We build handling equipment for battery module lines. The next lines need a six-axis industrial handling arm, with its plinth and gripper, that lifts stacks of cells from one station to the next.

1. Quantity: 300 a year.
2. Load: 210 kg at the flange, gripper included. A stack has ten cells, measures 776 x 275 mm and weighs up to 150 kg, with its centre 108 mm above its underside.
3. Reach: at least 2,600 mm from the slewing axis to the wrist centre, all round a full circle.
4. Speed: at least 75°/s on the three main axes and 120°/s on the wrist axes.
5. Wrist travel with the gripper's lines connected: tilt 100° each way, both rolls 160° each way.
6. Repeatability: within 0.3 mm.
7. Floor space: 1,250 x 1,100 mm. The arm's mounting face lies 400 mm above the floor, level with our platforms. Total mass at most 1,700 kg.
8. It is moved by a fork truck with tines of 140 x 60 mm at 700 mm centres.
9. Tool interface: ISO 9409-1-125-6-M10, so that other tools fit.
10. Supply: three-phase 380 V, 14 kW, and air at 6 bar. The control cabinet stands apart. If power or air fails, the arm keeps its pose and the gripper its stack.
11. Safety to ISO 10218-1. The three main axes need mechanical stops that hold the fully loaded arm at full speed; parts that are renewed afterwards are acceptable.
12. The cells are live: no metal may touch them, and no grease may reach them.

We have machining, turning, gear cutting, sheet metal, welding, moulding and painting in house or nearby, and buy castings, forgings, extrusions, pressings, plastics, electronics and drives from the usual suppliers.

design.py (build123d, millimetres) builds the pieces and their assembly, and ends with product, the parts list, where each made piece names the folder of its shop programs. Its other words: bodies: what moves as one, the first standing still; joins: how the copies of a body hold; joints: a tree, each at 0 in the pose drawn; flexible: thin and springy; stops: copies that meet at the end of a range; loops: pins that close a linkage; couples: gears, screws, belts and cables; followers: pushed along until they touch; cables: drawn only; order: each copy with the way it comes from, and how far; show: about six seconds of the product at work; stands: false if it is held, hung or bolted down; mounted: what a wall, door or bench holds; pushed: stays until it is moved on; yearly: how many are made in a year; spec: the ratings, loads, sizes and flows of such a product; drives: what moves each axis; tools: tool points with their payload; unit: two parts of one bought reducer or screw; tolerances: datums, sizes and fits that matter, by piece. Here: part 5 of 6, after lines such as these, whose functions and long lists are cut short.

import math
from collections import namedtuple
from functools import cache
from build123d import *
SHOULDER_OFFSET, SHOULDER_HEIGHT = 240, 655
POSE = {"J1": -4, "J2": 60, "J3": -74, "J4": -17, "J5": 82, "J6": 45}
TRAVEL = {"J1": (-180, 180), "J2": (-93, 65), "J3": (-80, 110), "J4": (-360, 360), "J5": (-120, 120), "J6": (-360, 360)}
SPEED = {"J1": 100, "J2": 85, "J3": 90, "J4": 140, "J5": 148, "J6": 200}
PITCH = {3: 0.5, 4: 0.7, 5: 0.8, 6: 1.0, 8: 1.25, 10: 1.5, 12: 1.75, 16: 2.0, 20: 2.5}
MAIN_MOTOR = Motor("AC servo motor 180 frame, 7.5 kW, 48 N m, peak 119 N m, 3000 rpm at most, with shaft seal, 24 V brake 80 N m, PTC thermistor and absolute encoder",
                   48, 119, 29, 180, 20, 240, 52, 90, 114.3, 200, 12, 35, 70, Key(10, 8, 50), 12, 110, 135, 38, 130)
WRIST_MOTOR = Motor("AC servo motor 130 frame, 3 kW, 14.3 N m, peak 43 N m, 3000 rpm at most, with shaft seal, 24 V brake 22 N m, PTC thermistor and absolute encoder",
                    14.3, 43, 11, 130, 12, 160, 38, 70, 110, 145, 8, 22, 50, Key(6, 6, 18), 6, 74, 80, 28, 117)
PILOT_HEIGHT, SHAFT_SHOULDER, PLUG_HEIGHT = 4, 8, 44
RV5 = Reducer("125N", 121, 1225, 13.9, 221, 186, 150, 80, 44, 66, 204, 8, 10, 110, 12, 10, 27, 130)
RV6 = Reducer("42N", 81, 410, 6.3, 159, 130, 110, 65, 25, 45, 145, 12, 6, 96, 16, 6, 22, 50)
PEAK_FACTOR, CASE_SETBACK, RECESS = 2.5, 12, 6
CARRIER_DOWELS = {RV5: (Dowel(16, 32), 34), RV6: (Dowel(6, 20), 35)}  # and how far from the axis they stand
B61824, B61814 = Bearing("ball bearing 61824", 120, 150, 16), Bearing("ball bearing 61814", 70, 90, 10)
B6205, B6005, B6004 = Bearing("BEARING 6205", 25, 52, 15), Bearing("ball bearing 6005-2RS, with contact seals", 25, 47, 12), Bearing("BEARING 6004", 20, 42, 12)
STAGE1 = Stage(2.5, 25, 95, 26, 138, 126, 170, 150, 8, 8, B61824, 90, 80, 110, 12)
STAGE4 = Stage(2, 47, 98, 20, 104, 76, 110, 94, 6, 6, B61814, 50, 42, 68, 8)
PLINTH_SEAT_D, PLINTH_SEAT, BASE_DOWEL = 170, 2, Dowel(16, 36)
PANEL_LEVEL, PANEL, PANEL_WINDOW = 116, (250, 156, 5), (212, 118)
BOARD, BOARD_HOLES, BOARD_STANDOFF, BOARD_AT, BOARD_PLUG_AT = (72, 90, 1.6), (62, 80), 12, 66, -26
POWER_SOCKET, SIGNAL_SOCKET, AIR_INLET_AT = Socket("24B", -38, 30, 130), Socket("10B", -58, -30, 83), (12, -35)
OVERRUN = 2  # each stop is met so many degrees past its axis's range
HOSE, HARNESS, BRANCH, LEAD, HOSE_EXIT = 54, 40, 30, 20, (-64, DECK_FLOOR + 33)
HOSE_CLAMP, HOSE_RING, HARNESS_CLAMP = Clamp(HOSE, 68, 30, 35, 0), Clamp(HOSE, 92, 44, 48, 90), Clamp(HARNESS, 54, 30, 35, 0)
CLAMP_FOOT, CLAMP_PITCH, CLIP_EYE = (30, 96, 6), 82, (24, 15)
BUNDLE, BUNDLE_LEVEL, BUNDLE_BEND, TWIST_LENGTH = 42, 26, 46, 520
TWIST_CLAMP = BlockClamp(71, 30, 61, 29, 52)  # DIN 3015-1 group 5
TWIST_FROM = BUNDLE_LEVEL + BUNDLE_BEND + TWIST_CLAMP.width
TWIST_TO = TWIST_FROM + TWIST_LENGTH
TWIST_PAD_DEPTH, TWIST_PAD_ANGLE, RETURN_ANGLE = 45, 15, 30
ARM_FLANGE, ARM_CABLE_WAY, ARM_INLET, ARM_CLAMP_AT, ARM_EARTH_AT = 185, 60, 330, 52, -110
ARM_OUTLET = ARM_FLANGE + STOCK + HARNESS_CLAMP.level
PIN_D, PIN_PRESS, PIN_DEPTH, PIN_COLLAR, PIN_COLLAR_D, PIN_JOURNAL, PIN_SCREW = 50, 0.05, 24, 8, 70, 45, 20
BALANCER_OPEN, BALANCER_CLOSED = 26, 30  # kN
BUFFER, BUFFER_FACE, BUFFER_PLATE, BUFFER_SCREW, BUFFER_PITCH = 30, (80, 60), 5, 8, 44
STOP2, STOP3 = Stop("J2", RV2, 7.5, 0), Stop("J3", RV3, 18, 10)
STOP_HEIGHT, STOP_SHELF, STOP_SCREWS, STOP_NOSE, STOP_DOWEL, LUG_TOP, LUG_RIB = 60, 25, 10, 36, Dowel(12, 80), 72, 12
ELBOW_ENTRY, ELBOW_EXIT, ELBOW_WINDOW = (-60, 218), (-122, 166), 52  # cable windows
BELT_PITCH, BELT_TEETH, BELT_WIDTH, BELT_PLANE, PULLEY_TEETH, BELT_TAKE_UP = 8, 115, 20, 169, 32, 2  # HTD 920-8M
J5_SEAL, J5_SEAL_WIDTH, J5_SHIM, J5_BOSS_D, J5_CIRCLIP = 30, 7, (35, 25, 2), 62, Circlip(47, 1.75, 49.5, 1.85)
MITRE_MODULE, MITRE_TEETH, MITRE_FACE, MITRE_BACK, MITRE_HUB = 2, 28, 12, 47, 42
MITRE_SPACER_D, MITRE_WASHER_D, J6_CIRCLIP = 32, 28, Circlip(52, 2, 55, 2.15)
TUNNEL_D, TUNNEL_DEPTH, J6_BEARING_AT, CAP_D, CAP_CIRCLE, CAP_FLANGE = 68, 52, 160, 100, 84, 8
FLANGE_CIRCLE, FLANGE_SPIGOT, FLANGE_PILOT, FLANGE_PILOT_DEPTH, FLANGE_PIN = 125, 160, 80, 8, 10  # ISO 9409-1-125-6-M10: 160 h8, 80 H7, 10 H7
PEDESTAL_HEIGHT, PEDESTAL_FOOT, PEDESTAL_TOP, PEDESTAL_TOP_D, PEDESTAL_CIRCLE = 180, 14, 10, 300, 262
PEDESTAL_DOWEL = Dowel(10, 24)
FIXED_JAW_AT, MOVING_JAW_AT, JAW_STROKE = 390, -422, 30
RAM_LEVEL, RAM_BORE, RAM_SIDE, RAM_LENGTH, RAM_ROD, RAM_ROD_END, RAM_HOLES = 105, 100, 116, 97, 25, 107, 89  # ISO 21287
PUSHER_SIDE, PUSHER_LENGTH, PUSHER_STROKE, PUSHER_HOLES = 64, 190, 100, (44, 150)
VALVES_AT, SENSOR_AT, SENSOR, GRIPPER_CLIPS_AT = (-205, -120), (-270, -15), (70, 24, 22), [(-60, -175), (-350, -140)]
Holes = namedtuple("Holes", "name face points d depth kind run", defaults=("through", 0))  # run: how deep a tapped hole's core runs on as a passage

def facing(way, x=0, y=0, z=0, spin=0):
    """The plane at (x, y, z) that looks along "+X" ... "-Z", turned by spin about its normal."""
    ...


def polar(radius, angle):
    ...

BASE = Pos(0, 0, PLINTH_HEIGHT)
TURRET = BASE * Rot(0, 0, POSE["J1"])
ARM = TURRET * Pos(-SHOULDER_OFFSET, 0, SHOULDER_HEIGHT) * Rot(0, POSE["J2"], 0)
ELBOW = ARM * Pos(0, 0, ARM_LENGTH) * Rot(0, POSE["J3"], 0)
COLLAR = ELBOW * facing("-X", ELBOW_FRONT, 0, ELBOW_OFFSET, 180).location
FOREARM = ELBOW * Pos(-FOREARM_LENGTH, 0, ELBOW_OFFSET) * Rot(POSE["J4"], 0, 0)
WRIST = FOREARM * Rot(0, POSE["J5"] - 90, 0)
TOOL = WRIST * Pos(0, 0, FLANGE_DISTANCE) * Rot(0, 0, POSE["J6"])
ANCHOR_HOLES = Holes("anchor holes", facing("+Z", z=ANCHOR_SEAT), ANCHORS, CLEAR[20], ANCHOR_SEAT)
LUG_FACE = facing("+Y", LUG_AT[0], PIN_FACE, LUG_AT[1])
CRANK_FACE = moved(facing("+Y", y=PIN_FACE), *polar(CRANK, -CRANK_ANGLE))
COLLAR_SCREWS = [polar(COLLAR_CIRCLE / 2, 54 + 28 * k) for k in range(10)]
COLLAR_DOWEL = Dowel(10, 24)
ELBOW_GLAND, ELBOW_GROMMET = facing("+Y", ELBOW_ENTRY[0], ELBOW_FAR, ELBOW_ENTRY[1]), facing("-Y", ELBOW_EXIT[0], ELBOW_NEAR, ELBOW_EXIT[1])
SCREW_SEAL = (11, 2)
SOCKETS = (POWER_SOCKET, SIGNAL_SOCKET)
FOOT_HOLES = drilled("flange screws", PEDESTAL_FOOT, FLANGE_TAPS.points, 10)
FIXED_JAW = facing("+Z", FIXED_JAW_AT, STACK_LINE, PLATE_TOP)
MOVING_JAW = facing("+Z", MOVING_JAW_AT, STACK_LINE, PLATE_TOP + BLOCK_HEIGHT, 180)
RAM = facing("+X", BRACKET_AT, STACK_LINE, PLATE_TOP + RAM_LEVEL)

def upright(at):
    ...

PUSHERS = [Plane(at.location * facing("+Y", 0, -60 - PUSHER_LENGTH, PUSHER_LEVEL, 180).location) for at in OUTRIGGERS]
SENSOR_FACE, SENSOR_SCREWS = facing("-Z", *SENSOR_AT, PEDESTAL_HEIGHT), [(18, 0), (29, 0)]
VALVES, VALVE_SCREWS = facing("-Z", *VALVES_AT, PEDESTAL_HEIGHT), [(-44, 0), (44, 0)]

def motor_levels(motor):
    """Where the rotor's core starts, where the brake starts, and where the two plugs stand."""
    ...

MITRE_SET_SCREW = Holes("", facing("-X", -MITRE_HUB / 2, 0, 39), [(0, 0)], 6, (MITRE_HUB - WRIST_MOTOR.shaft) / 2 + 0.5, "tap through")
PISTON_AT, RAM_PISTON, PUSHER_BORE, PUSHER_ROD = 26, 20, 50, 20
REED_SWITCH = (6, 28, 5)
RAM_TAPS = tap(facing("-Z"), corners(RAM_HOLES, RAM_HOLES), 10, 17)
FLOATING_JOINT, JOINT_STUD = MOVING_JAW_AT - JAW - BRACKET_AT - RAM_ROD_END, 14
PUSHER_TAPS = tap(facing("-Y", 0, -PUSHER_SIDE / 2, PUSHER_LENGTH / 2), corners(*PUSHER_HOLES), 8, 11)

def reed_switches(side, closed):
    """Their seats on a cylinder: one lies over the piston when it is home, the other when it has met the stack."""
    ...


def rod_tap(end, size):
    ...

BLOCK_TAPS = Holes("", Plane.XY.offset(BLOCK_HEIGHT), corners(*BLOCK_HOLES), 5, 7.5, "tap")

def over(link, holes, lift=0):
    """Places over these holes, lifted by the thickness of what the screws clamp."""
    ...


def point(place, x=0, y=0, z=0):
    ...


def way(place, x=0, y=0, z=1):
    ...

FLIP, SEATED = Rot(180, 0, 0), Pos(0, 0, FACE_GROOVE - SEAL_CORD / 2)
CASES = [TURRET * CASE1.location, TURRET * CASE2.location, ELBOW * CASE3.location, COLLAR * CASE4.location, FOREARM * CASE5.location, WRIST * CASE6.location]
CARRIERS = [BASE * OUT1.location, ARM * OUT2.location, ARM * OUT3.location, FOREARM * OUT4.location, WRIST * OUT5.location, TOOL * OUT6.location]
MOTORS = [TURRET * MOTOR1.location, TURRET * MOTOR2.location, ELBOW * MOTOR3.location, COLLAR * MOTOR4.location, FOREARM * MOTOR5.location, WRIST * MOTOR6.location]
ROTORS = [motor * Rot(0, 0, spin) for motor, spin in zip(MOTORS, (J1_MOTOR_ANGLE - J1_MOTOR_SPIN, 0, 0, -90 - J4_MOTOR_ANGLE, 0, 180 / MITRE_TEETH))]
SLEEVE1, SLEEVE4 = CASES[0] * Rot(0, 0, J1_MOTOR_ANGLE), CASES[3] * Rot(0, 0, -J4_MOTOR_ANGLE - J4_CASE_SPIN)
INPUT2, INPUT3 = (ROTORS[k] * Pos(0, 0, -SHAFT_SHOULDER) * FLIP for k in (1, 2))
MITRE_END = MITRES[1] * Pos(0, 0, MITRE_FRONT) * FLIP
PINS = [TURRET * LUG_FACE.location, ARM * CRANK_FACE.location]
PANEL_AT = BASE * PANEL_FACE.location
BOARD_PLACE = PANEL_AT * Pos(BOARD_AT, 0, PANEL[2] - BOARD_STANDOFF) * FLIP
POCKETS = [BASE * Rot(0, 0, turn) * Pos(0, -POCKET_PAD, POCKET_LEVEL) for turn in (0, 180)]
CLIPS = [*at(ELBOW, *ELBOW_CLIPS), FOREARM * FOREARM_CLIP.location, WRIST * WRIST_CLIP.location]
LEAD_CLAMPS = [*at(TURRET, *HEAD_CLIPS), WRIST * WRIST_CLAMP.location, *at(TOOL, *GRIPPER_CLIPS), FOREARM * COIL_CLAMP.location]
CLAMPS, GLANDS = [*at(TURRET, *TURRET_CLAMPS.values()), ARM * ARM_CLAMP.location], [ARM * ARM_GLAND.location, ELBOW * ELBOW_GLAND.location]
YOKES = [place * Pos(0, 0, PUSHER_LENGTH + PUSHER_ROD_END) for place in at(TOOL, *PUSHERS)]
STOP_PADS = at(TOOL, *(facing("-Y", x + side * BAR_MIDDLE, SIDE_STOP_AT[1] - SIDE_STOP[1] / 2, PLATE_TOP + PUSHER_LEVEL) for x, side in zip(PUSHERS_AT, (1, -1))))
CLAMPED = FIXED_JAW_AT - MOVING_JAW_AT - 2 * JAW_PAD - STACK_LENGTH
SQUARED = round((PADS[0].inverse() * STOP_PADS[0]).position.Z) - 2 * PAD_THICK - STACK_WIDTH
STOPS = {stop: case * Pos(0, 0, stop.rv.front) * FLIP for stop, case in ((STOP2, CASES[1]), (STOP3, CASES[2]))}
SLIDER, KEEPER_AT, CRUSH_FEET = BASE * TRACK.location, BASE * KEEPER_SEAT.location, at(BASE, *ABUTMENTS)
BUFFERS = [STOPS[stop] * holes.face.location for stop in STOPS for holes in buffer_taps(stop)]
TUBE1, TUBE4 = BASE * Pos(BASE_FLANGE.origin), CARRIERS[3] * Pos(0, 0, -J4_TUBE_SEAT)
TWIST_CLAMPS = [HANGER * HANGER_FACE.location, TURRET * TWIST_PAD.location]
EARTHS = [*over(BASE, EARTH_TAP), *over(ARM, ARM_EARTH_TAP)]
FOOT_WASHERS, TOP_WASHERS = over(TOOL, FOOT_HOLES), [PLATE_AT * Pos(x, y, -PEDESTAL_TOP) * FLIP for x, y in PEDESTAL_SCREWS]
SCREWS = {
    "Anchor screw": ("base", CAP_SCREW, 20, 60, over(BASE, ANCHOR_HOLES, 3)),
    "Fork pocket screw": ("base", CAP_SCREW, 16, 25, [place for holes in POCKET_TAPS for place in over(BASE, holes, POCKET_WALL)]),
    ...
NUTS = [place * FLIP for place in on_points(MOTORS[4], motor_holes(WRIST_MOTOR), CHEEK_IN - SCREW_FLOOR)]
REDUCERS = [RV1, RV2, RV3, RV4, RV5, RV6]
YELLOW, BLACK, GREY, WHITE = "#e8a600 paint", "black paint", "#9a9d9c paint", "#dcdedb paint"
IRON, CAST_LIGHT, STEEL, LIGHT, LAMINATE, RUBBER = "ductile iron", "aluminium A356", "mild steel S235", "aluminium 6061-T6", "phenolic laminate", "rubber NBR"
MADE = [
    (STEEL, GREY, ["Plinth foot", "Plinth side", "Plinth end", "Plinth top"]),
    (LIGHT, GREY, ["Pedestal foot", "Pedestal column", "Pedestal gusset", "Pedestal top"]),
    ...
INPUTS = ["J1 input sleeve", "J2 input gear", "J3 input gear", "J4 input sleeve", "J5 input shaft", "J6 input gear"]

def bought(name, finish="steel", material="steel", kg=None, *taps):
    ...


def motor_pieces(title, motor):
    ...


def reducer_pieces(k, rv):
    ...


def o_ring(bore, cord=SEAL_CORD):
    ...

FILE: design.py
def studded(piece, size, length):
    return {**piece, "threads": [*piece.get("threads", []), {"male": True, "d": size, "pitch": PITCH[size], "from": [0, 0, 0], "to": [0, 0, -length]}]}


def rings(title, bearing):
    return {f"{title} {side} ring": bought(bearing.name) for side in ("inner", "outer")}


def names(*titles):
    """Copies: "Pin" is Pin-1, ("Pin", 2, 3) are Pin-2 and Pin-3."""
    return [f"{title[0]}-{k}" for title in ((title, 1) if isinstance(title, str) else title for title in titles) for k in title[1:]]


def many(title, count):
    return (title, *range(1, count + 1))


def all_screws(title):
    return many(title, len(SCREWS[title][-1]))


def motor_parts(title, k):
    return [(f"{title} {part}", k) for part in ("motor", "brake", "encoder")]


BODIES = {
    "base": ["Base"],
    "J1 stop": ["J1 stop"],
    "turret": ["Turret", "J1 reducer case", "J1 case seal", "J1 bearing outer ring", "J1 lip seal", *motor_parts("Main", 1), *motor_parts("Main", 2), many("Main motor seal", 2),
               "Hose clamp", "Hose ring", "Harness clamp", ("Twist clamp", 2), many("Lead clamp", 2), "J2 reducer case", "J2 case seal", "J2 stop", "Stop dowel", many("Buffer", 2), "Balancer pin", "Pin washer"],
    "J1 input": ["J1 input sleeve", "J1 centre gear", "J1 bearing inner ring"],
    "J1 rotor": ["Main rotor", "J1 pinion", "Large end washer"],
    "J2 rotor": [("Main rotor", 2), "J2 input gear"],
    "lower arm": ["Lower arm", "J2 reducer carrier", "J2 carrier seal", "J3 reducer carrier", "J3 carrier seal", ("Balancer pin", 2), ("Pin washer", 2),
                  ("Harness clamp", 2), "Harness gland", ("Earth lug", 2)],
    "balancer barrel": ["Balancer barrel"],
    "balancer rod": ["Balancer rod"],
    "elbow": ["Elbow housing", "J3 reducer case", "J3 case seal", "J3 stop", ("Stop dowel", 2), ("Buffer", 3, 4), *motor_parts("Main", 3), ("Main motor seal", 3),
              many("Hose clip", 2), ("Harness gland", 2), "Elbow grommet", "Gear case",
              many("Gear case dowel", 2), many("Gear case seal", len(COLLAR_SCREWS)), "J4 reducer case", "J4 case seal", "J4 bearing outer ring", "J4 lip seal", *motor_parts("Wrist", 1), "Wrist motor seal"],
    "J3 rotor": [("Main rotor", 3), "J3 input gear"],
    "J4 input": ["J4 input sleeve", "J4 centre gear", "J4 bearing inner ring"],
    "J4 rotor": ["Wrist rotor", "J4 pinion", "Small end washer"],
    "forearm": ["Forearm", "J4 reducer carrier", "J4 carrier seal", "J4 cable tube", "J4 grommet", ("Hose clip", 3), ("Lead clamp", 6), "J5 reducer case", "J5 case seal", many("J5 case washer", RV5.case_count),
                many("J5 bearing outer ring", 2), "J5 circlip", "J5 lip seal", *motor_parts("Wrist", 2), "Belt", many("J5 motor washer", 4), many("J5 motor nut", 4), "Belt cover"],
    "J5 input": ["J5 input shaft", ("Key", 3), many("J5 bearing inner ring", 2), "J5 shim", "Reducer pulley", ("Small end washer", 3)],
    "J5 rotor": [("Wrist rotor", 2), "Motor pulley", ("Small end washer", 2)],
    "wrist": ["Wrist body", "J5 reducer carrier", "J5 carrier seal", "Upper bearing outer ring", "Circlip", "Lower bearing outer ring", "Bearing cap", "Bearing cap seal", "J6 reducer case", "J6 case seal",
              *motor_parts("Wrist", 3), ("Wrist motor seal", 2), "J5 dowel", ("Hose clip", 4), ("Lead clamp", 3)],
    "J6 input": ["J6 shaft", many("Key", 2), "Mitre gear", "Upper bearing inner ring", "Lower bearing inner ring", "J6 input gear"],
    "J6 rotor": [("Wrist rotor", 3), ("Mitre gear", 2), "Mitre spacer", "Mitre washer"],
    "tool": ["Tool flange", "J6 reducer carrier", "J6 carrier seal", "Flange dowel", "Flange pin", "Pedestal foot", "Pedestal column", many("Pedestal gusset", 6), "Pedestal top", "Gripper plate", "Insulating bed",
             "Jaw sole", "Jaw", many("Jaw gusset", 2), "Jaw lining", many("Rail", 2), "Bracket sole", "Bracket upright", many("Bracket gusset", 2), "Ram barrel",
             many("Outrigger", 2), many("Pusher barrel", 2), "Side stop", ("Pusher pad", 3, 4), "Valve block", "Stack sensor", ("Lead clamp", 4, 5), many("Pedestal dowel", 2),
             many("Pedestal washer", len(FOOT_WASHERS + TOP_WASHERS))],
    "jaw": [("Jaw sole", 2), ("Jaw", 2), ("Jaw gusset", 3, 4), ("Jaw lining", 2), many("Rail block", 2), "Ram piston", "Floating joint"],
    "left pusher": ["Pusher piston", "Pusher bar", "Pusher pad"],
    "right pusher": [("Pusher piston", 2), ("Pusher bar", 2), ("Pusher pad", 2)],
}
# name: fixed body, moving body, place, direction there
AXES = {"J1": ("base", "turret", TURRET, (0, 0, 1)), "J2": ("turret", "lower arm", ARM, (0, 1, 0)), "J3": ("lower arm", "elbow", ELBOW, (0, 1, 0)),
        "J4": ("elbow", "forearm", FOREARM, (1, 0, 0)), "J5": ("forearm", "wrist", WRIST, (0, 1, 0)), "J6": ("wrist", "tool", TOOL, (0, 0, 1))}
SHAFTS = {"J1 input": ("turret", SLEEVE1, "J1"), "J1 rotor": ("turret", ROTORS[0], "J1"), "J2 rotor": ("turret", ROTORS[1], "J2"), "J3 rotor": ("elbow", ROTORS[2], "J3"),
          "J4 input": ("elbow", SLEEVE4, "J4"), "J4 rotor": ("elbow", ROTORS[3], "J4"), "J5 input": ("forearm", CASES[4], "J5"), "J5 rotor": ("forearm", ROTORS[4], "J5"),
          "J6 input": ("wrist", WRIST, "J6"), "J6 rotor": ("wrist", ROTORS[5], "J5")}
FIRST_STAGES = [STAGE1.wheel / STAGE1.pinion, 1, 1, STAGE4.wheel / STAGE4.pinion, 1, 1]
EFFICIENCY, AIR_BAR = 0.8, 6


def axis_of(joint):
    return way(AXES[joint][2], *AXES[joint][3])


def hinge(name, on, moves, place, axis, **more):
    return {"name": name, "type": "hinge", "on": on, "moves": moves, "at": point(place), "axis": axis, **more}


def slide(name, on, moves, place, stroke):
    return {"name": name, "type": "slide", "on": on, "moves": moves, "at": point(place), "axis": way(place), "range": stroke}


def balancer_span(shoulder):
    return (Pos(-SHOULDER_OFFSET, 0, SHOULDER_HEIGHT) * Rot(0, shoulder, 0) * CRANK_FACE.location).position - LUG_FACE.origin


def balancer_range(measure):
    """All that the shoulder's range, from stop to stop, asks of its length or its slope."""
    low, high = TRAVEL["J2"]
    changes = [measure(balancer_span(angle)) - measure(balancer_span(POSE["J2"])) for angle in range(low - OVERRUN, high + OVERRUN + 1)]
    return [math.floor(min(changes)), math.ceil(max(changes))]


def servo(k, joint):
    (title, motor), rv = ("Main", MAIN_MOTOR) if k < 3 else ("Wrist", WRIST_MOTOR), REDUCERS[k]
    gain = rv.ratio * FIRST_STAGES[k] * EFFICIENCY
    return {"joint": joint, "by": names((f"{title} motor", k % 3 + 1), (f"{title} rotor", k % 3 + 1)), "rated": round(min(rv.rated, motor.torque * gain)),
            "peak": round(min(PEAK_FACTOR * rv.rated, motor.peak * gain)), "speed": SPEED[joint], "brake": True}


def air_drive(joint, title, k, bore):
    force = round(AIR_BAR / 10 * math.pi * bore**2 / 4)
    return {"joint": joint, "by": names((f"{title} barrel", k), (f"{title} piston", k)), "rated": force, "peak": force, "speed": 150}


def motor_true_to_reducer(rv, case, seat):
    """The datums are the reducer's face and pilot; the motor's pilot is cut in one set-up with them."""
    return {"datums": [point(case.location, rv.flange / 2, 0, rv.back), point(case.location, rv.body / 2, 0, rv.length - 10)],
            "features": [{"at": point(seat.location, MAIN_MOTOR.pilot / 2, 0, -10), "size": "H7", "position": 0.05}]}


def joined(how, first, *others):
    return [[*names(first), other, how] for other in names(*others)]


# ---------------------------------------------------------------- order of assembly
def put(place, travel, *titles):
    """These come in against the place's z."""
    return {"put": [title for title in titles if title[0][0] == "@"] or names(*titles), "from": way(place), "travel": travel}


def first(*titles):
    return {"put": names(*titles)}


def screwed(*titles):
    steps = []
    for title in titles:
        sides = {}
        for k, place in enumerate(SCREWS[title][-1]):
            sides.setdefault(tuple(round(v, 3) for v in way(place)), (place, []))[1].append(k + 1)
        steps += [put(place, SCREWS[title][3] + 30, (title, *numbers)) for place, numbers in sides.values()]
    return steps


def slipped(title, places, back, link, near_only=False):
    """Where something stands over them they come in from the link's side, then along their own axis."""
    sides = {}
    for k, place in enumerate(places):
        sides.setdefault(-1 if near_only or (link.inverse() * place).position.Y < 0 else 1, []).append(k + 1)
    return [{"put": names((title, *numbers)), "path": [way(places[0], z=back), way(link, 0, 500 * side, 0)]} for side, numbers in sides.items()]


def screwed_from_side(title, *how):
    return slipped(title, SCREWS[title][-1], *how)


def aside(name, place, travel, *steps):
    """Built on the bench, then put in as one."""
    return [{"group": name, "steps": list(steps)}, put(place, travel, "@" + name)]


def reducer(k, with_input=False):
    parts = [f"J{k + 1} reducer case", f"J{k + 1} reducer carrier", *[INPUTS[k]] * with_input]
    return [first(*parts), put(CASES[k], 60, f"J{k + 1} case seal"), put(CARRIERS[k] * FLIP, 20, f"J{k + 1} carrier seal")]


def stopped(stop, k):
    """The stop goes on with its dowel and the case's screws, then its buffers."""
    return [put(STOPS[stop], 60, f"{stop.joint} stop"), put(STOPS[stop], 90, ("Stop dowel", k)), *screwed(f"{stop.joint} case screw", f"{stop.joint} stop screw"),
            *(put(BUFFERS[n - 1], 20, ("Buffer", n)) for n in (2 * k - 1, 2 * k)), *screwed(f"{stop.joint} buffer screw, thread lock")]


def motor(title, k):
    return first(*motor_parts(title, k), (f"{title} rotor", k))


def bearing(title, place, travel, k=1):
    return put(place, travel, (f"{title} inner ring", k), (f"{title} outer ring", k))


def angle_bracket(title, upright_title, k, place):
    return [first((f"{title} sole", k)), put(place, 30, (upright_title, k)), put(place, 30, (f"{title} gusset", 2 * k - 1, 2 * k))]


def crush_tube(k):
    return aside(f"crush tube {k}", CRUSH_FEET[k - 1], 20, first(("Crush tube foot", k)), put(CRUSH_FEET[k - 1], 20, ("Crush tube", k)))

def pusher(k, side):
    return aside(f"{side} pusher", TOOL, 40, first(("Pusher barrel", k), ("Pusher piston", k)), put(YOKES[k - 1], 20, ("Pusher bar", k)),
                 *screwed(f"{side.capitalize()} pad screw, thread lock"), put(YOKES[k - 1], 20, ("Pusher pad", k)))


UP, DOWN = Pos(), FLIP
PLINTH_STEPS = [first("Plinth foot"), put(UP, 400, many("Plinth side", 2)), put(UP, 400, many("Plinth end", 2)), put(UP, 60, "Plinth top"), put(UP, 40, many("Base dowel", 2))]
TURRET_STEPS = [
    first("Turret"), put(PINS[0], 40, "Balancer pin"), put(DOWN, 130, "J1 lip seal"), *screwed("Turret grease plug, thread sealant"),
    *aside("J1 reducer", DOWN, 200, *reducer(0, True), put(SLEEVE1, 60, "J1 centre gear"), *screwed("J1 gear screw, thread lock"), bearing("J1 bearing", SLEEVE1, 40)), *screwed("J1 case screw"),
    put(MOTORS[0], 20, "Main motor seal"), *aside("J1 motor", MOTORS[0], 500, motor("Main", 1), put(MOTORS[0] * FLIP, 80, "J1 pinion"),
           put(MOTORS[0] * FLIP, 20, "Large end washer"), *screwed("J1 pinion screw, thread lock")), *screwed("J1 motor screw"),
    *aside("J2 reducer", CASES[1] * FLIP, 260, *reducer(1)), *stopped(STOP2, 1),
    *(put(place, 30, title) for place, title in zip(CLAMPS, ("Hose clamp", "Hose ring", "Harness clamp"))),
    *(put(LEAD_CLAMPS[k - 1], 30, ("Lead clamp", k)) for k in (1, 2)), *screwed("Hose clamp screw", "Turret clip screw")]
BASE_STEPS = [
    first("Base"), *screwed("Base grease plug, thread sealant"), *crush_tube(1), *crush_tube(2), *screwed("Crush tube screw, thread lock"),
    put(UP, 140, "J1 stop"), put(UP, 100, "J1 stop keeper"), *screwed("Keeper screw"),
    *aside("turret", UP, 200, *TURRET_STEPS), *screwed("J1 carrier screw"),
    *aside("cable tube", DOWN, 420, first("J1 cable tube"), put(UP, 260, "Cable tube seal")), *screwed("Cable tube screw"),
    put(UP, 60, "Harness grommet"), put(EARTHS[0], 20, "Earth lug"), *screwed("Earth screw, thread lock"),
    *aside("hanger", DOWN, 200, first("Clamp hanger"), put(TWIST_CLAMPS[0], 120, "Twist clamp"), *screwed("Lower twist clamp screw, thread lock")), *screwed("Hanger screw, thread lock"),
    put(TWIST_CLAMPS[1], 120, ("Twist clamp", 2)), *screwed("Upper twist clamp screw, thread lock"),
    *aside("connector plate", PANEL_AT, 60, first("Connector plate"), put(PANEL_AT, 40, "Power socket", "Signal socket", "Air inlet"), *screwed("Socket screw"),
           put(PANEL_AT * FLIP, 30, "Air inlet nut", many("Standoff", 4)), put(PANEL_AT * FLIP, 30, "Battery board"), *screwed("Board screw")), *screwed("Connector plate screw")]
WRIST_STEPS = [
    first("Wrist body"), *screwed("Wrist grease plug, thread sealant"), put(CLIPS[3], 30, ("Hose clip", 4)), put(LEAD_CLAMPS[2], 30, ("Lead clamp", 3)), *screwed("Wrist clip screw"),
    *aside("J6 shaft", WRIST * FLIP, 340, first("J6 shaft"), put(WRIST * Rot(0, 90, 0), 20, "Key"), put(WRIST * FLIP, 60, "Mitre gear"), *screwed("Shaft set screw, thread lock"),
           bearing("Lower bearing", WRIST * FLIP, 30)),
    *aside("bearing cap", WRIST * FLIP, 50, first("Bearing cap"), put(WRIST, 30, "Bearing cap seal")), *screwed("Bearing cap screw"),
    bearing("Upper bearing", WRIST, 120), put(WRIST, 120, "Circlip"),
    {"put": ["Key-2"], "path": [way(WRIST, 5, 0, 0), way(WRIST, z=120)]}, put(WRIST, 120, "J6 input gear"), *screwed("J6 input screw, thread lock"),
    *aside("J6 reducer", WRIST, 100, *reducer(5)), *screwed("J6 case screw"), put(TOOL, 30, "Flange dowel"), put(TOOL, 30, "Tool flange"),
    *screwed("Flange screw, thread lock", "Flange grease plug, thread sealant"), put(TOOL, 30, "Flange pin"),
    put(MOTORS[5], 20, ("Wrist motor seal", 2)), *aside("J6 motor", MOTORS[5], 80, motor("Wrist", 3), put(MOTORS[5] * FLIP, 60, "Mitre spacer"), put(MOTORS[5] * FLIP, 60, ("Mitre gear", 2)),
           put(MITRE_END, 20, "Mitre washer"), *screwed("Mitre end screw, thread lock", "Motor set screw, thread lock")),
    *screwed("J6 motor screw"),
    *aside("J5 reducer", CASES[4], 60, *reducer(4), put(CARRIERS[4] * FLIP, 40, "J5 dowel")), *screwed("J5 carrier screw")]
FOREARM_STEPS = [
    first("Forearm"), *screwed("Fixture hole plug", "J5 grease plug, thread sealant", "Forearm grease plug, thread sealant", "Drain screw"),
    put(CLIPS[2], 30, ("Hose clip", 3)), put(LEAD_CLAMPS[5], 320, ("Lead clamp", 6)), *screwed("Forearm clip screw"),
    *aside("J5 input shaft", CASES[4] * FLIP, 120, first("J5 input shaft"), bearing("J5 bearing", CASES[4], 60), put(CASES[4], 60, "J5 shim"), bearing("J5 bearing", CASES[4], 60, 2),
           put(CASES[4] * Rot(0, 90, 0), 20, ("Key", 3))), put(CASES[4] * FLIP, 80, "J5 circlip"), put(CASES[4] * FLIP, 80, "J5 lip seal"),
    *aside("J4 cable tube", TUBE4, 60, first("J4 cable tube"), put(TUBE4 * FLIP, 40, "J4 grommet")),
    *aside("J4 reducer", CARRIERS[3], 240, *reducer(3, True)), *screwed("J4 carrier screw"),
    put(SLEEVE4, 80, "J4 centre gear"), *screwed("J4 gear screw, thread lock"), bearing("J4 bearing", SLEEVE4, 60)]
ELBOW_STEPS = [
    first("Elbow housing"), *screwed("Elbow grease plug, thread sealant"), put(COLLAR, 30, many("Gear case dowel", 2)), put(ELBOW * ELBOW_GROMMET.location, 30, "Elbow grommet"),
    *aside("gear case", COLLAR, 40, first("Gear case"), put(COLLAR * FLIP, 30, "J4 lip seal", many("Gear case seal", len(COLLAR_SCREWS))), *screwed("J4 grease plug, thread sealant"),
           put(MOTORS[3], 20, "Wrist motor seal"), *aside("J4 motor", MOTORS[3], 80, motor("Wrist", 1), put(MOTORS[3] * FLIP, 60, "J4 pinion"),
                  put(MOTORS[3] * FLIP, 20, "Small end washer"), *screwed("J4 pinion screw, thread lock")), *screwed("J4 motor screw")),
    *screwed("Gear case screw"), put(GLANDS[1], 30, ("Harness gland", 2)), *screwed("Elbow gland screw"),
    *aside("J3 reducer", CASES[2] * FLIP, 100, *reducer(2)), *stopped(STOP3, 2),
    put(CLIPS[0], 30, many("Hose clip", 2)), *screwed("Elbow clip screw")]
GRIPPER_STEPS = [
    first("Gripper plate"), put(TOOL * FLIP, 30, many("Pedestal dowel", 2)),
    *aside("pedestal", TOOL * FLIP, 40, first("Pedestal foot"), put(TOOL, 30, "Pedestal column"), put(TOOL, 170, many("Pedestal gusset", 6)), put(TOOL, 30, "Pedestal top")),
    put(TOOL * FLIP, 30, ("Pedestal washer", *(len(FOOT_WASHERS) + k + 1 for k in range(len(TOP_WASHERS))))), *screwed("Pedestal top screw"),
    put(TOOL, 30, "Side stop", many("Rail", 2)), *screwed("Side stop screw", "Rail screw"), put(STOP_PADS[0], 20, ("Pusher pad", 3, 4)),
    put(TOOL * FLIP, 30, "Valve block", "Stack sensor", ("Lead clamp", 4, 5)), *screwed("Valve screw", "Sensor screw", "Gripper clip screw"),
    *aside("fixed jaw", TOOL, 40, *angle_bracket("Jaw", "Jaw", 1, TOOL), put(TOOL * upright(FIXED_JAW), 20, "Jaw lining")), *screwed("Fixed jaw screw"),
    put(TOOL * RAM.location * FLIP, 260, many("Rail block", 2)),
    *aside("moving jaw", TOOL, 40, *angle_bracket("Jaw", "Jaw", 2, TOOL), put(TOOL * upright(MOVING_JAW), 20, ("Jaw lining", 2))), *screwed("Moving jaw screw"),
    *aside("ram", TOOL, 260, *angle_bracket("Bracket", "Bracket upright", 1, TOOL), put(TOOL * RAM.location, 40, "Ram barrel", "Ram piston"), *screwed("Ram screw"),
           put(TOOL * RAM.location, 30, "Floating joint")),
    *screwed("Bracket screw", "Ram rod screw, thread lock"), put(TOOL, 30, many("Outrigger", 2)), *screwed("Outrigger screw"), *pusher(1, "left"), *pusher(2, "right"), *screwed("Pusher screw")]
ORDER = [
    *PLINTH_STEPS, *aside("base", UP, 60, *BASE_STEPS), *slipped("Anchor washer", over(BASE, ANCHOR_HOLES), 20, BASE), *screwed_from_side("Anchor screw", 62, BASE),
    *(put(pocket * Rot(90, 0, 0), 200, ("Fork pocket", k + 1)) for k, pocket in enumerate(POCKETS)), *screwed("Fork pocket screw"),
    *aside("lower arm", PINS[1], 200, first("Lower arm"), *screwed("Arm grease plug, thread sealant"), put(PINS[1], 40, ("Balancer pin", 2))), *screwed("J2 carrier screw"),
    put(MOTORS[1], 300, ("Main motor seal", 2)), *aside("J2 motor", MOTORS[1], 400, motor("Main", 2), put(INPUT2, 80, "J2 input gear"), *screwed("J2 input screw, thread lock")), *screwed("J2 motor screw, thread sealant"),
    put(PINS[0], 60, "Balancer barrel", "Balancer rod"), put(PINS[0], 20, many("Pin washer", 2)),
    *screwed("Lug pin screw, thread lock", "Crank pin screw, thread lock"),
    *aside("elbow", CASES[2], 100, *ELBOW_STEPS), *screwed("J3 carrier screw"),
    put(GLANDS[0], 120, "Harness gland", ("Harness clamp", 2), ("Earth lug", 2)), *screwed("Arm clamp screw", "Arm earth screw, thread lock"),
    put(MOTORS[2], 200, ("Main motor seal", 3)), *aside("J3 motor", MOTORS[2], 300, motor("Main", 3), put(INPUT3, 80, "J3 input gear"), *screwed("J3 input screw, thread lock")), *screwed("J3 motor screw, thread sealant"),
    *aside("forearm", COLLAR, 200, *FOREARM_STEPS), *screwed_from_side("J4 case screw", 64, ELBOW),
    put(MOTORS[4], 300, *motor_parts("Wrist", 2), ("Wrist rotor", 2)), put(NUTS[0], 60, many("J5 motor washer", 4)), put(NUTS[0], 60, many("J5 motor nut", 4)), *screwed("J5 motor screw"),
    *aside("wrist", CASES[4] * FLIP, 200, *WRIST_STEPS), put(CASES[4], 80, many("J5 case washer", RV5.case_count)), *screwed("J5 case screw"),
    put(CASES[4], 80, "Motor pulley"), put(CASES[4], 60, "Belt"), put(CASES[4], 80, "Reducer pulley"), put(CASES[4], 40, ("Small end washer", 2, 3)),
    *screwed("Motor pulley screw, thread lock", "Reducer pulley screw, thread lock"), put(CASES[4], 20, "Belt cover"), *screwed("Belt cover screw"),
    *aside("gripper", TOOL, 40, *GRIPPER_STEPS),
    *({"put": names(("Pedestal washer", k)), "path": [way(TOOL, z=10), way(TOOL, 2 * x, 2 * y, 0)]} for k, (x, y) in enumerate(FOOT_HOLES.points, 1)),
    *screwed("Pedestal foot screw, thread lock"), put(TOOL, 240, "Insulating bed"), *screwed("Bed screw")]

# ---------------------------------------------------------------- cables
LINKS = {"base": BASE, "turret": TURRET, "lower arm": ARM, "elbow": ELBOW, "forearm": FOREARM, "wrist": WRIST, "tool": TOOL}


def leg(body, *corners_there):
    return [(body, Vector(point(LINKS[body], *corner))) for corner in corners_there]


def cable(d, finish, *legs):
    """It runs from the first corner to the last, and touches the middle of each span between."""
    path = [corner for part in legs for corner in part]
    spans = [(body, (a + b) / 2, (b - a).normalized()) for (body, a), (_, b) in zip(path, path[1:])]
    stations = [(*path[0], spans[0][2]), *spans[1:-1], (*path[-1], spans[-1][2])]
    return {"d": d, "finish": finish, "through": [[body, [round(v, 1) for v in place], [round(v, 4) for v in heading]] for body, place, heading in stations]}


def beside(lane, path):
    """The corners of one cable in a bundle that follows the path."""
    side, shifted = Vector(1, 1, 0), []
    for k, (body, place) in enumerate(path):
        heading = sum(((b[1] - a[1]).normalized() for a, b in zip(path[max(k - 1, 0):k + 1], path[max(k, 1):k + 2])), Vector()).normalized()
        side = (side - heading * side.dot(heading)).normalized()
        shifted.append((body, place + side * lane[0] + heading.cross(side) * lane[1]))
    return shifted


def out_of(body, place, reach):
    return [(body, Vector(point(place, z=z))) for z in (0, reach)]


def into_plug(k, encoder):
    size, body = MAIN_MOTOR if k < 3 else WRIST_MOTOR, SHAFTS[f"J{k + 1} rotor"][0]
    foot, level = (size.cap_d / 2, motor_levels(size)[3]) if encoder else (size.frame / 2 - 2, motor_levels(size)[2])
    return out_of(body, MOTORS[k] * facing("+X", foot + PLUG_HEIGHT, 0, level).location, 46 if encoder else 75)[::-1]


def held(body, place, eye, reach, sense=1):
    """The two corners of a conduit that runs straight through a holder's eye."""
    return [(body, Vector(point(place, sense * side * reach, *eye))) for side in (-1, 1)]


def coil(angle, stations):
    """The corners of a coil round the forearm's axis, a quarter of a turn apart; stations are (along, radius)."""
    return leg("forearm", *((along, *polar(radius * math.sqrt(2), angle + 90 * k)) for k, (along, radius) in enumerate(stations)))


def in_clamp(body, k, clamp, sense=1):
    return held(body, CLAMPS[k], (0, clamp.level), 38, sense)


def bundle_bend(body, level, toward, start, end):
    """The corners of a bend that touches J1's axis at that level, an eighth of a turn apart; its angles count upward from there."""
    spokes = [polar(BUNDLE_BEND / math.cos(math.pi / 8), angle + 22.5) for angle in range(start, end, 45)]
    return leg(body, *((*polar(BUNDLE_BEND - inward, toward), level + up) for inward, up in spokes))


# Between the two twist clamps the lines lie side by side, untied and greased, with 5 of slack
UP_J1 = (leg("base", (135, -12, 42)) + bundle_bend("base", TWIST_FROM - TWIST_CLAMP.width, 0, -135, 0) + leg("base", (0, 0, TWIST_FROM - 10), (0, 0, TWIST_FROM + 10))
         + leg("turret", (0, 0, TWIST_TO - 10), (0, 0, TWIST_TO + 10)))
# Past the upper clamp the bundle moves no more. It comes down behind the J1 motor and runs round the axis to the hose; its crest stands 17 over the motor's cap
DOWN_TO_THE_HOSE = (bundle_bend("turret", TWIST_TO + TWIST_CLAMP.width, RETURN_ANGLE, 0, 225)
                    + leg("turret", (76, 50, 580), (48, 68, 515), (-8, 80, 468), (-66, 40, 445), (-78, -25, 438), (-130, *HOSE_EXIT), (-200, *HOSE_EXIT)))
THROUGH_J1 = UP_J1 + DOWN_TO_THE_HOSE
ROUND_THE_TURRET = (leg("turret", (-245, *HOSE_EXIT), (-305, *HOSE_EXIT), (-384, -124, 411), (-387, -224, 382), (-295, -320, 392), (-180, -339, 404)) + in_clamp("turret", 0, HOSE_CLAMP)
                    + leg("turret", (70, -339, 408), (200, -325, 392), (324, -327, 383), (398, -226, 389)) + in_clamp("turret", 1, HOSE_RING))
UP_TO_J1 = leg("turret", (400, -5, 410), (372, 20, 480), (290, -5, 528), (215, -25, 580))
UP_THE_HEAD = (leg("turret", (130, -15, 630), (5, -50, 668)) + held("turret", LEAD_CLAMPS[0], CLIP_EYE, 22) + held("turret", LEAD_CLAMPS[1], CLIP_EYE, 22)
               + leg("turret", (-146, -84, 848)))
# The harness crosses J2 and J3 in free loops, each clamped at both ends, and J1 and J4 in their hollow shafts: it bends and twists, and keeps its length.
BEHIND_THE_TURRET = (leg("turret", (402, 60, 387), (395, 200, 387), (345, 325, 386), (235, 334, 386)) + in_clamp("turret", 2, HARNESS_CLAMP, -1)
                     + leg("turret", (-30, 345, 390), (-150, 445, 430), (-255, 460, 570)))
TO_THE_ARM = leg("lower arm", (-20, 490, 20), (8, 549, 160), (0, 530, ARM_INLET), (0, 370, ARM_INLET))
UP_THE_ARM = (leg("lower arm", (0, 178, ARM_INLET), (0, 178, 520), (0, 235, 720), (0, 235, 950), (0, ARM_OUTLET, 1080))
              + in_clamp("lower arm", 3, HARNESS_CLAMP, -1))
ACROSS_J3 = leg("lower arm", (3, 237, 1397), (1, 367, 1430)) + leg("elbow", (-11, 443, 118), (-60, 350, 218), (-60, 170, 218), (-60, 70, 218))
OUT_OF_THE_ELBOW = leg("elbow", (-60, 10, 218), *((ELBOW_EXIT[0], y, ELBOW_EXIT[1]) for y in (-52, -172)))
TO_J4_MOTOR = leg("elbow", (-158, -228, 112), (-214, -252, 100))
THROUGH_J4 = leg("elbow", (-59, -30, 227), (-158, -36, 245), (-270, 0, 230), (-380, 0, 230), (-460, 0, 230)) + leg("forearm", (786, 0, 0), (746, 0, 0))
# The wrist's cables pass loosely through the J4 tube and lie in a coil of four turns behind it, which opens and closes as J4 turns.
# From the elbow's gland to the clamp in the forearm 2.2 m are free, so that a full turn twists them by less than 180 degrees a metre.
J4_COIL = leg("forearm", (700, -20, -58), (678, 60, -60)) + coil(45, [*((672 - 6 * k, 60) for k in range(12)), (592, 60), (562, 60), (536, 60)])
IN_THE_COIL_CLAMP = held("forearm", LEAD_CLAMPS[5], CLIP_EYE, 58)
J5_LOOP = coil(135, [(503, 62), (478, 62), (458, 62), (440, 58)])  # what J5's swing draws on
OUT_OF_THE_FOREARM = leg("forearm", (428, -50, 50), (375, -102, 58), (287, -94, 73))
ALONG_J4_MOTOR = leg("elbow", (-271, -258, 128), (-355, -240, 160), (-441, -236, 200), (-524, -232, 240))
SPARE_LOOP = leg("elbow", (-597, -227, 248), (-647, -219, 204), (-615, -226, 145), (-510, -230, 155), (-410, -232, 205), (-300, -225, 160))
# The gripper's hose is tied fast on each link, and crosses each wrist axis in a bow of its own: 650 long at J4, 1,010 at J5 and 720 at J6.
# That lets J4 and J6 turn 180 degrees each way and J5 through all its range, at once; with this gripper on, the controller's limits are set so.
ACROSS_J4 = leg("elbow", (-495, -98, 376), (-528, -43, 398), (-546, 74, 421)) + leg("forearm", (725, 29, 250), (659, -49, 225), (648, -103, 128))
ACROSS_J5 = (leg("forearm", (475, -146, 65), (432, -230, 32), (425, -344, -44), (340, -387, -128), (222, -346, -121), (170, -241, -52))
             + leg("wrist", (138, -144, -30), (109, -71, 17)))
ACROSS_J6 = leg("wrist", (125, -4, 181)) + leg("tool", (179, -169, -96), (109, -286, -131), (44, -333, -40), (54, -260, 70), (30, -221, 131))
ALONG_THE_ARM = (leg("elbow", (-205, -195, 165), (-165, -160, 255), (-190, -138, 322)) + held("elbow", CLIPS[0], CLIP_EYE, 30, -1) + held("elbow", CLIPS[1], CLIP_EYE, 30, -1)
                 + ACROSS_J4 + held("forearm", CLIPS[2], CLIP_EYE, 30, -1) + ACROSS_J5 + held("wrist", CLIPS[3], CLIP_EYE, 30)
                 + ACROSS_J6 + held("tool", LEAD_CLAMPS[3], CLIP_EYE, 35, -1) + leg("tool", (-150, -225, 166)))
OVER_J6_MOTOR = leg("forearm", (200, -100, 60)) + held("wrist", LEAD_CLAMPS[2], CLIP_EYE, 45) + leg("wrist", (-105, -135, 85))
INTO_THE_FOREARM = THROUGH_J4 + J4_COIL + IN_THE_COIL_CLAMP + J5_LOOP
# Each run of the harness, and the lane of each line in it: P is a motor's cable, E its encoder's.
IN_THE_ARM = {"P3": (-3, 9), "P4": (-2, -5), "P5": (-11, 0), "P6": (11, 3), "E3": (12, -5), "E4": (0, -13), "E5": (8, 11), "E6": (-6, -12), "air": (7, -10), "signal": (-11, -8)}
RUNS = [
    (THROUGH_J1 + ROUND_THE_TURRET, {"P1": (-12, 3), "P2": (-3, 14), "P3": (10, 10), "P4": (-13, -9), "P5": (-1, -3), "P6": (12, -3), "E1": (-13, 13), "E2": (-5, -10), "E3": (0, -13),
                                     "E4": (1, 5), "E5": (5, -9), "E6": (17, 3), "air": (12, -12), "signal": (3, -18), "earth": (-6, -17)}),
    (UP_TO_J1[:-1], {"P1": (-7, 0), "E1": (1, 9)}), (UP_TO_J1, {"P2": (7, 0), "E2": (2, -10)}), (UP_THE_HEAD, {"P2": (-3, 0), "E2": (7, 0)}),
    (BEHIND_THE_TURRET + TO_THE_ARM, {"earth": (3, 1)}), (BEHIND_THE_TURRET + TO_THE_ARM + UP_THE_ARM + ACROSS_J3, IN_THE_ARM),
    (OUT_OF_THE_ELBOW, {"P3": (5, -3), "E3": (6, 7)}), (OUT_OF_THE_ELBOW + TO_J4_MOTOR, {"P4": (-2, 7), "E4": (-3, -9), "air": (-8, -4), "signal": (-9, 3)}),
    (INTO_THE_FOREARM + OUT_OF_THE_FOREARM[:2], {"P5": (0, -5), "E5": (7, 0)}), (INTO_THE_FOREARM + OUT_OF_THE_FOREARM + OVER_J6_MOTOR, {"P6": (0, 5), "E6": (-7, 0)}),
    (ALONG_J4_MOTOR + SPARE_LOOP + ALONG_THE_ARM, {"air": (-3, 0), "signal": (4, 0)})]
# The corners from a line's last run to its plug.
TAILS = {"P1": [], "E1": leg("turret", (235, -50, 610)), "P2": leg("turret", (-200, -150, 885)), "E2": leg("turret", (-195, -190, 870), (-235, -290, 850)),
         "P3": leg("elbow", (-105, -250, 165), (-30, -256, 235)), "E3": leg("elbow", (-100, -260, 150), (-15, -311, 175)),
         "P4": leg("elbow", (-285, -235, 20)), "E4": leg("elbow", (-255, -225, 65)),
         "P5": leg("forearm", (280, -100, 78), (160, -90, 85)), "E5": leg("forearm", (290, -104, 66), (205, -85, 55)), "P6": leg("wrist", (-185, -220, 47)), "E6": leg("wrist", (-135, -240, 20))}
VALVE_SIDE = VALVES_AT[1] - 46


def route(line):
    return [corner for path, lanes in RUNS if line in lanes for corner in beside(lanes[line], path)]


def socket_pin(socket, x, y=0):
    return PANEL_AT * Pos(socket.x + x, socket.y + y, PANEL[2] - 22) * FLIP


def servo_cable(k, encoder):
    line, pin = f"{'PE'[encoder]}{k + 1}", socket_pin(SOCKETS[encoder], (10 * k - 25) if encoder else (15 * k - 45))
    return cable(6 if encoder else 14 if k < 3 else 10, "black rubber", out_of("base", pin, 50), route(line), TAILS[line], into_plug(k, encoder))


def to_earth_lug(body, k):
    return out_of(body, EARTHS[k] * facing("+X", 16, 0, 3.7).location, 34)[::-1]


def cylinder_leads(k, place, side, length, closed, path):
    """Two air tubes from a valve to the ports, and the leads of the two reed switches."""
    x = VALVES_AT[0] + 22 * (k - 1)
    tubes = [(6, "#a8adb2 plastic", (lane, 0), facing("+Y", 0, side / 2 + 11, z)) for lane, z in ((-4, 12), (4, length - 12))]
    leads = [(3, "black plastic", (0, lane), seat.offset(REED_SWITCH[2])) for lane, seat in zip((-5, 5), reed_switches(side, closed))]
    return [cable(d, finish, leg("tool", *((x + lane[0], y, PEDESTAL_HEIGHT - 42 + lane[1]) for y in (VALVE_SIDE, VALVE_SIDE - 40))),
                  beside(lane, path), out_of("tool", TOOL * place.location * end.location, 36)[::-1]) for d, finish, lane, end in tubes + leads]


TO_THE_RAM = leg("tool", (-290, -205, 152)) + held("tool", LEAD_CLAMPS[4], CLIP_EYE, 35, -1) + leg("tool", (-480, -160, 160), (-570, -140, 160), (-565, -130, 260), (-540, -80, 410))
# Supply rails, all from the controller's cabinet. It holds the breaker, the drivers, which trip on overload and on the motors' thermistors,
# and the contactors that the stop button and the fence's gate switch cut on two channels:
#   motors J1 to J3: 3 x 380 V, 19 A, 48 A peak, power socket, 4 x 6 mm2 with earth; J4 to J6: 3 x 380 V, 8 A, 24 A peak, power socket, 4 x 1.5 mm2 with earth
#   brakes: 24 V, 1.3 A (J1 to J3) and 0.9 A (J4 to J6), from each driver's brake output, 2 x 0.75 mm2 in the motor's cable; they close without current
#   encoders: 5 V, 0.15 A each, from each driver's feedback input, signal socket; 3.6 V from the battery board keeps their count while the supply is off
#   gripper: 24 V, 0.5 A, signal socket to the valve terminal, which takes the six reed switches and the stack sensor; air at 6 bar from the inlet; it keeps its grip without either
#   earth: 6 mm2 from the power socket to screws of their own in the base and the lower arm; each other link has a motor with the earth core of its cable
# Every line through J1 is a robot cable for torsion, PUR-sheathed with wound screens and rated 360 degrees a metre each way; the air tube is polyurethane.
CABLES = [
    *(servo_cable(k, encoder) for k in range(len(MOTORS)) for encoder in (False, True)),
    *(cable(d, "black plastic", out_of("base", start, 50), route(line), leg("tool", *((VALVES_AT[0] + lane, y, PEDESTAL_HEIGHT - 10) for y in (-215, VALVES_AT[1] - 35))))
      for line, d, start, lane in (("air", 8, PANEL_AT * Pos(*AIR_INLET_AT, PANEL[2] - 20) * FLIP, -4), ("signal", 6, socket_pin(SIGNAL_SOCKET, 20, -10), 4))),
    cable(5, "black plastic", out_of("base", socket_pin(SIGNAL_SOCKET, 25, 10), 45), out_of("base", BOARD_PLACE * Pos(BOARD_PLUG_AT, 0, BOARD[2]), 50)[::-1]),
    cable(5, "#8db42c plastic", out_of("base", socket_pin(POWER_SOCKET, 46, 6), 70), to_earth_lug("base", 0)),
    cable(5, "#8db42c plastic", out_of("base", socket_pin(POWER_SOCKET, 46, -6), 50), route("earth"), to_earth_lug("lower arm", 1)),
    *cylinder_leads(0, RAM, RAM_SIDE, RAM_LENGTH, CLAMPED, TO_THE_RAM),
    *cylinder_leads(1, PUSHERS[0], PUSHER_SIDE, PUSHER_LENGTH, SQUARED, leg("tool", (-160, -255, 145), (-140, -300, 240), (-170, -305, 320))),
    *cylinder_leads(2, PUSHERS[1], PUSHER_SIDE, PUSHER_LENGTH, SQUARED, leg("tool", (-120, -255, 145), (-70, -265, 230), (20, -290, 270), (130, -305, 320))),
    cable(4, "black plastic", out_of("tool", TOOL * SENSOR_FACE.location * facing("+Y", 0, SENSOR[1] / 2, SENSOR[2] / 2).location, 30), leg("tool", (-310, -90, 160)),
          out_of("tool", TOOL * VALVES.location * facing("-X", -52, 0, 10).location, 40)[::-1]),
    # conduits and sleeves over the bundles
    cable(HOSE, "#303234 plastic", ROUND_THE_TURRET), cable(HARNESS, "#303234 plastic", ROUND_THE_TURRET[-2:], BEHIND_THE_TURRET, TO_THE_ARM, UP_THE_ARM, ACROSS_J3, leg("elbow", (-60, 25, 218))),
    cable(HARNESS, "#707178 plastic", ROUND_THE_TURRET[-2:], UP_TO_J1), cable(LEAD, "#55565b plastic", UP_THE_HEAD[1:]), cable(LEAD + 2, "#55565b plastic", THROUGH_J4[1:]),
    cable(BRANCH, "#55565b plastic", OUT_OF_THE_ELBOW[1:], TO_J4_MOTOR, ALONG_J4_MOTOR), cable(LEAD, "black plastic", ALONG_J4_MOTOR[-2:], SPARE_LOOP, ALONG_THE_ARM),
    cable(LEAD, "black plastic", OUT_OF_THE_FOREARM[-1:], OVER_J6_MOTOR), cable(LEAD, "black plastic", TO_THE_RAM[1:4]),
]

product = {
    "name": "Six-axis industrial handling robot arm with a gripper for battery cell stacks",
    "yearly": 300,
    "pieces": {
        **{name: {"folder": name.lower().replace(" ", "_"), "material": material, "finish": finish} for material, finish, titles in MADE for name in titles},
        "Lower arm": {"folder": "lower_arm", "material": IRON, "finish": YELLOW, "inside": "cast iron"},
        **{name: {"bought": f"{standard} M{size}x{length}", "finish": "blackened steel"} for name, (_, standard, size, length, _) in SCREWS.items()},
        **motor_pieces("Main", MAIN_MOTOR), **motor_pieces("Wrist", WRIST_MOTOR),
        **{name: piece for k, rv in enumerate(REDUCERS) for name, piece in reducer_pieces(k, rv).items()},
        **rings("J1 bearing", B61824), **rings("J4 bearing", B61814), **rings("J5 bearing", B6005), **rings("Upper bearing", B6205), **rings("Lower bearing", B6004),
        **{f"J{k} lip seal": bought(f"radial shaft seal {stage.tube} x {stage.seal} x {stage.seal_width}", "black rubber", "rubber NBR") for k, stage in ((1, STAGE1), (4, STAGE4))},
        "J5 lip seal": bought(f"radial shaft seal {J5_SEAL} x {B6005.outside} x {J5_SEAL_WIDTH}", "black rubber", "rubber FKM"),
        "Buffer": bought(f"polyurethane buffer {BUFFER_FACE[0]} x {BUFFER_FACE[1]} x {BUFFER}, 95 Shore A, on a steel plate for two M{BUFFER_SCREW}", "black rubber", "rubber", 0.3),
        **{f"Balancer {part}": bought(f"gas counterbalance cylinder, {BALANCER_CLOSED} kN closed, {BALANCER_OPEN} kN open, with spherical rod ends", finish, "steel", kg)
           for part, finish, kg in (("barrel", BLACK, 13), ("rod", "chrome", 4.5))},
        **{f"{title} socket": bought(f"heavy-duty connector {socket.size}, keyed, {rating}", "#8d9091 paint", "aluminium", kg)
           for title, socket, rating, kg in (("Power", POWER_SOCKET, "9 pins 40 A, 16 pins 16 A, 12 pins 10 A, earth", 0.45), ("Signal", SIGNAL_SOCKET, "42 pins 10 A", 0.25))},
        **{f"Ram {part}": bought(f"compact air cylinder ISO 21287, {RAM_BORE} x {JAW_STROKE}, with two reed switches", finish, "aluminium", kg, taps)
           for part, finish, kg, taps in (("barrel", "aluminium", 2.3, RAM_TAPS), ("piston", "chrome", 1.0, rod_tap(RAM_ROD_END, 12)))},
        **{f"Pusher {part}": bought(f"non-rotating air cylinder {PUSHER_BORE} x {PUSHER_STROKE}, with yoke and two reed switches", finish, "aluminium", kg, *taps)
           for part, finish, kg, *taps in (("barrel", "aluminium", 1.1, PUSHER_TAPS), ("piston", "chrome", 0.6))},

        "Floating joint": studded(bought("floating joint M12 for a piston rod", "zinc steel", "steel", None, rod_tap(FLOATING_JOINT, 12)), 12, JOINT_STUD),
        "Stack sensor": bought("photoelectric sensor, diffuse, 24 V 1 W", "black plastic", "PBT-GF30"),
        "Rail": bought("linear guide size 20"), "Rail block": bought("linear guide size 20", "steel", "steel", 0.3, BLOCK_TAPS),
        "Valve block": bought("valve terminal, three bistable 5/2 valves 24 V 1 W, with pilot-operated check valves, pressure switch and sensor inputs", "black plastic", "aluminium", 0.8),
        "Mitre gear": bought(f"mitre gear module {MITRE_MODULE}, {MITRE_TEETH} teeth, hardened and ground", "steel", "steel", None, MITRE_SET_SCREW),
        "Belt": bought(f"timing belt HTD {BELT_TEETH * BELT_PITCH}-8M-{BELT_WIDTH}", "black rubber", "rubber CR"),
        **{title: bought(f"{kind} for {bore} mm conduit", "black plastic", "PA6")
           for title, kind, bore in (("Hose clamp", "conduit clamp", HOSE), ("Hose ring", "conduit clamp with protector ring", HOSE), ("Harness clamp", "conduit clamp", HARNESS),
                                     ("Harness gland", "flanged gland", HARNESS), ("Lead clamp", "P-clamp", LEAD))},
        "Twist clamp": bought(f"block clamp DIN 3015-1 group 5 for {BUNDLE} mm, with cover plate", "black plastic", "PA6"),
        "Hose clip": bought(f"screw-mount cable tie for {LEAD} mm conduit", "white plastic", "PA6"),
        "Pedestal washer": bought("heavy washer DIN 6340 M10, 350 HV", "blackened steel"),
        "Air inlet": studded(bought("bulkhead union M16 for 8 mm air tube", "nickel", "brass"), 16, 20),
        **{f"{title} grommet": bought(f"split cable grommet for a bore of {hole}", "black rubber", "rubber NBR") for title, hole in (("Harness", STAGE1.tube_bore), ("Elbow", ELBOW_WINDOW - 3), ("J4", STAGE4.tube_bore))},
        "Earth lug": bought("ring terminal M6 for 6 mm2", "nickel", "copper"),
        **{title: {**bought(f"circlip DIN 472, {clip.bore} x {clip.thick}", "blackened steel", "spring steel"), "flexible": True} for title, clip in (("Circlip", J6_CIRCLIP), ("J5 circlip", J5_CIRCLIP))},
        "J5 shim": bought("support ring DIN 988, 25 x 35 x 2"), "J5 case washer": bought("small washer ISO 7092 M10, 300 HV", "zinc steel"),
        "Cable tube seal": o_ring(STAGE1.tube - 5), "Gear case seal": o_ring(*SCREW_SEAL), "Pin washer": bought(f"large washer ISO 7093 M{PIN_SCREW}, 300 HV", "zinc steel"),
        "Air inlet nut": bought("thin nut M16, ISO 4035", "nickel", "brass", None, Holes("", Plane.XY.offset(8), [(0, 0)], 16, 8)),
        "Key": bought("parallel key DIN 6885 A 6 x 6 x 18"), "Bearing cap seal": o_ring(TUNNEL_D - 5), "Standoff": {"bought": f"STANDOFF M3x{BOARD_STANDOFF}"},
        "Anchor washer": {"bought": "ISO7089 M20"}, "J5 motor washer": {"bought": "ISO7089 M8"}, "J5 motor nut": {"bought": "ISO7040 M8"},
        **{title: {"bought": f"ISO2338 {d}x{length}"} for title, (d, length) in (
            ("Base dowel", BASE_DOWEL), ("Stop dowel", STOP_DOWEL), ("Gear case dowel", COLLAR_DOWEL), ("J5 dowel", CARRIER_DOWELS[RV5][0]),
            ("Flange dowel", CARRIER_DOWELS[RV6][0]), ("Flange pin", (FLANGE_PIN, 20)), ("Pedestal dowel", PEDESTAL_DOWEL))},
    },
    "bodies": {body: names(*titles, *(all_screws(title) for title in SCREWS if SCREWS[title][0] == body)) for body, titles in BODIES.items()},
    "joins": [
        *(join for plate in ("Plinth foot", "Plinth top") for join in joined("weld", plate, many("Plinth side", 2), many("Plinth end", 2))),
        *(join for k in (1, 2) for join in joined("weld", ("Plinth side", k), many("Plinth end", 2))),
        *(join for plate in ("Pedestal foot", "Pedestal top") for join in joined("weld", plate, "Pedestal column", many("Pedestal gusset", 6))),
        *(join for title, plate, k in (("Jaw", "Jaw", 1), ("Jaw", "Jaw", 2), ("Bracket", "Bracket upright", 1)) for join in
          joined("weld", (f"{title} sole", k), (plate, k), (f"{title} gusset", 2 * k - 1, 2 * k)) + joined("weld", (plate, k), (f"{title} gusset", 2 * k - 1, 2 * k))),
        *(join for k in (1, 2) for join in joined("weld", ("Crush tube foot", k), ("Crush tube", k))),
        *(join for k in (1, 2) for join in joined("glue", ("Jaw", k), ("Jaw lining", k)) + joined("glue", ("Pusher bar", k), ("Pusher pad", k))),
        *joined("glue", "Side stop", ("Pusher pad", 3, 4)),
        *joined("glue", "Forearm", "J4 cable tube"),  # anaerobic retaining compound, which also seals the seat
        # Clinch standoffs, lip seals, m6 dowels and the reducers' k5 bearing seats bring their own oversize; they are drawn at their nominal sizes
        *joined("press", "Connector plate", many("Standoff", 4)), *joined("press", "Turret", "J1 lip seal"), *joined("press", "J1 cable tube", "Harness grommet"),
        *joined("press", "J1 input sleeve", "J1 bearing inner ring"), *joined("press", "J4 input sleeve", "J4 bearing inner ring"), *joined("press", "J5 input shaft", many("J5 bearing inner ring", 2)),
        *joined("press", "Elbow housing", many("Gear case dowel", 2), ("Stop dowel", 2), "Elbow grommet"), *joined("press", "Gear case", "J4 lip seal"),
        *joined("press", "Plinth top", many("Base dowel", 2)), *joined("press", "Turret", "Stop dowel", "Balancer pin"), *joined("press", "Lower arm", ("Balancer pin", 2)),
        *joined("press", "J4 cable tube", "J4 grommet"), *joined("press", "Forearm", "J5 lip seal"), *joined("press", "J5 reducer carrier", "J5 dowel"),
        *joined("press", "J6 reducer carrier", "Flange dowel"), *joined("press", "Gripper plate", many("Pedestal dowel", 2)),
        *joined("press", "J6 shaft", "Lower bearing inner ring", "Upper bearing inner ring"), *joined("press", "Tool flange", "Flange pin"),
    ],
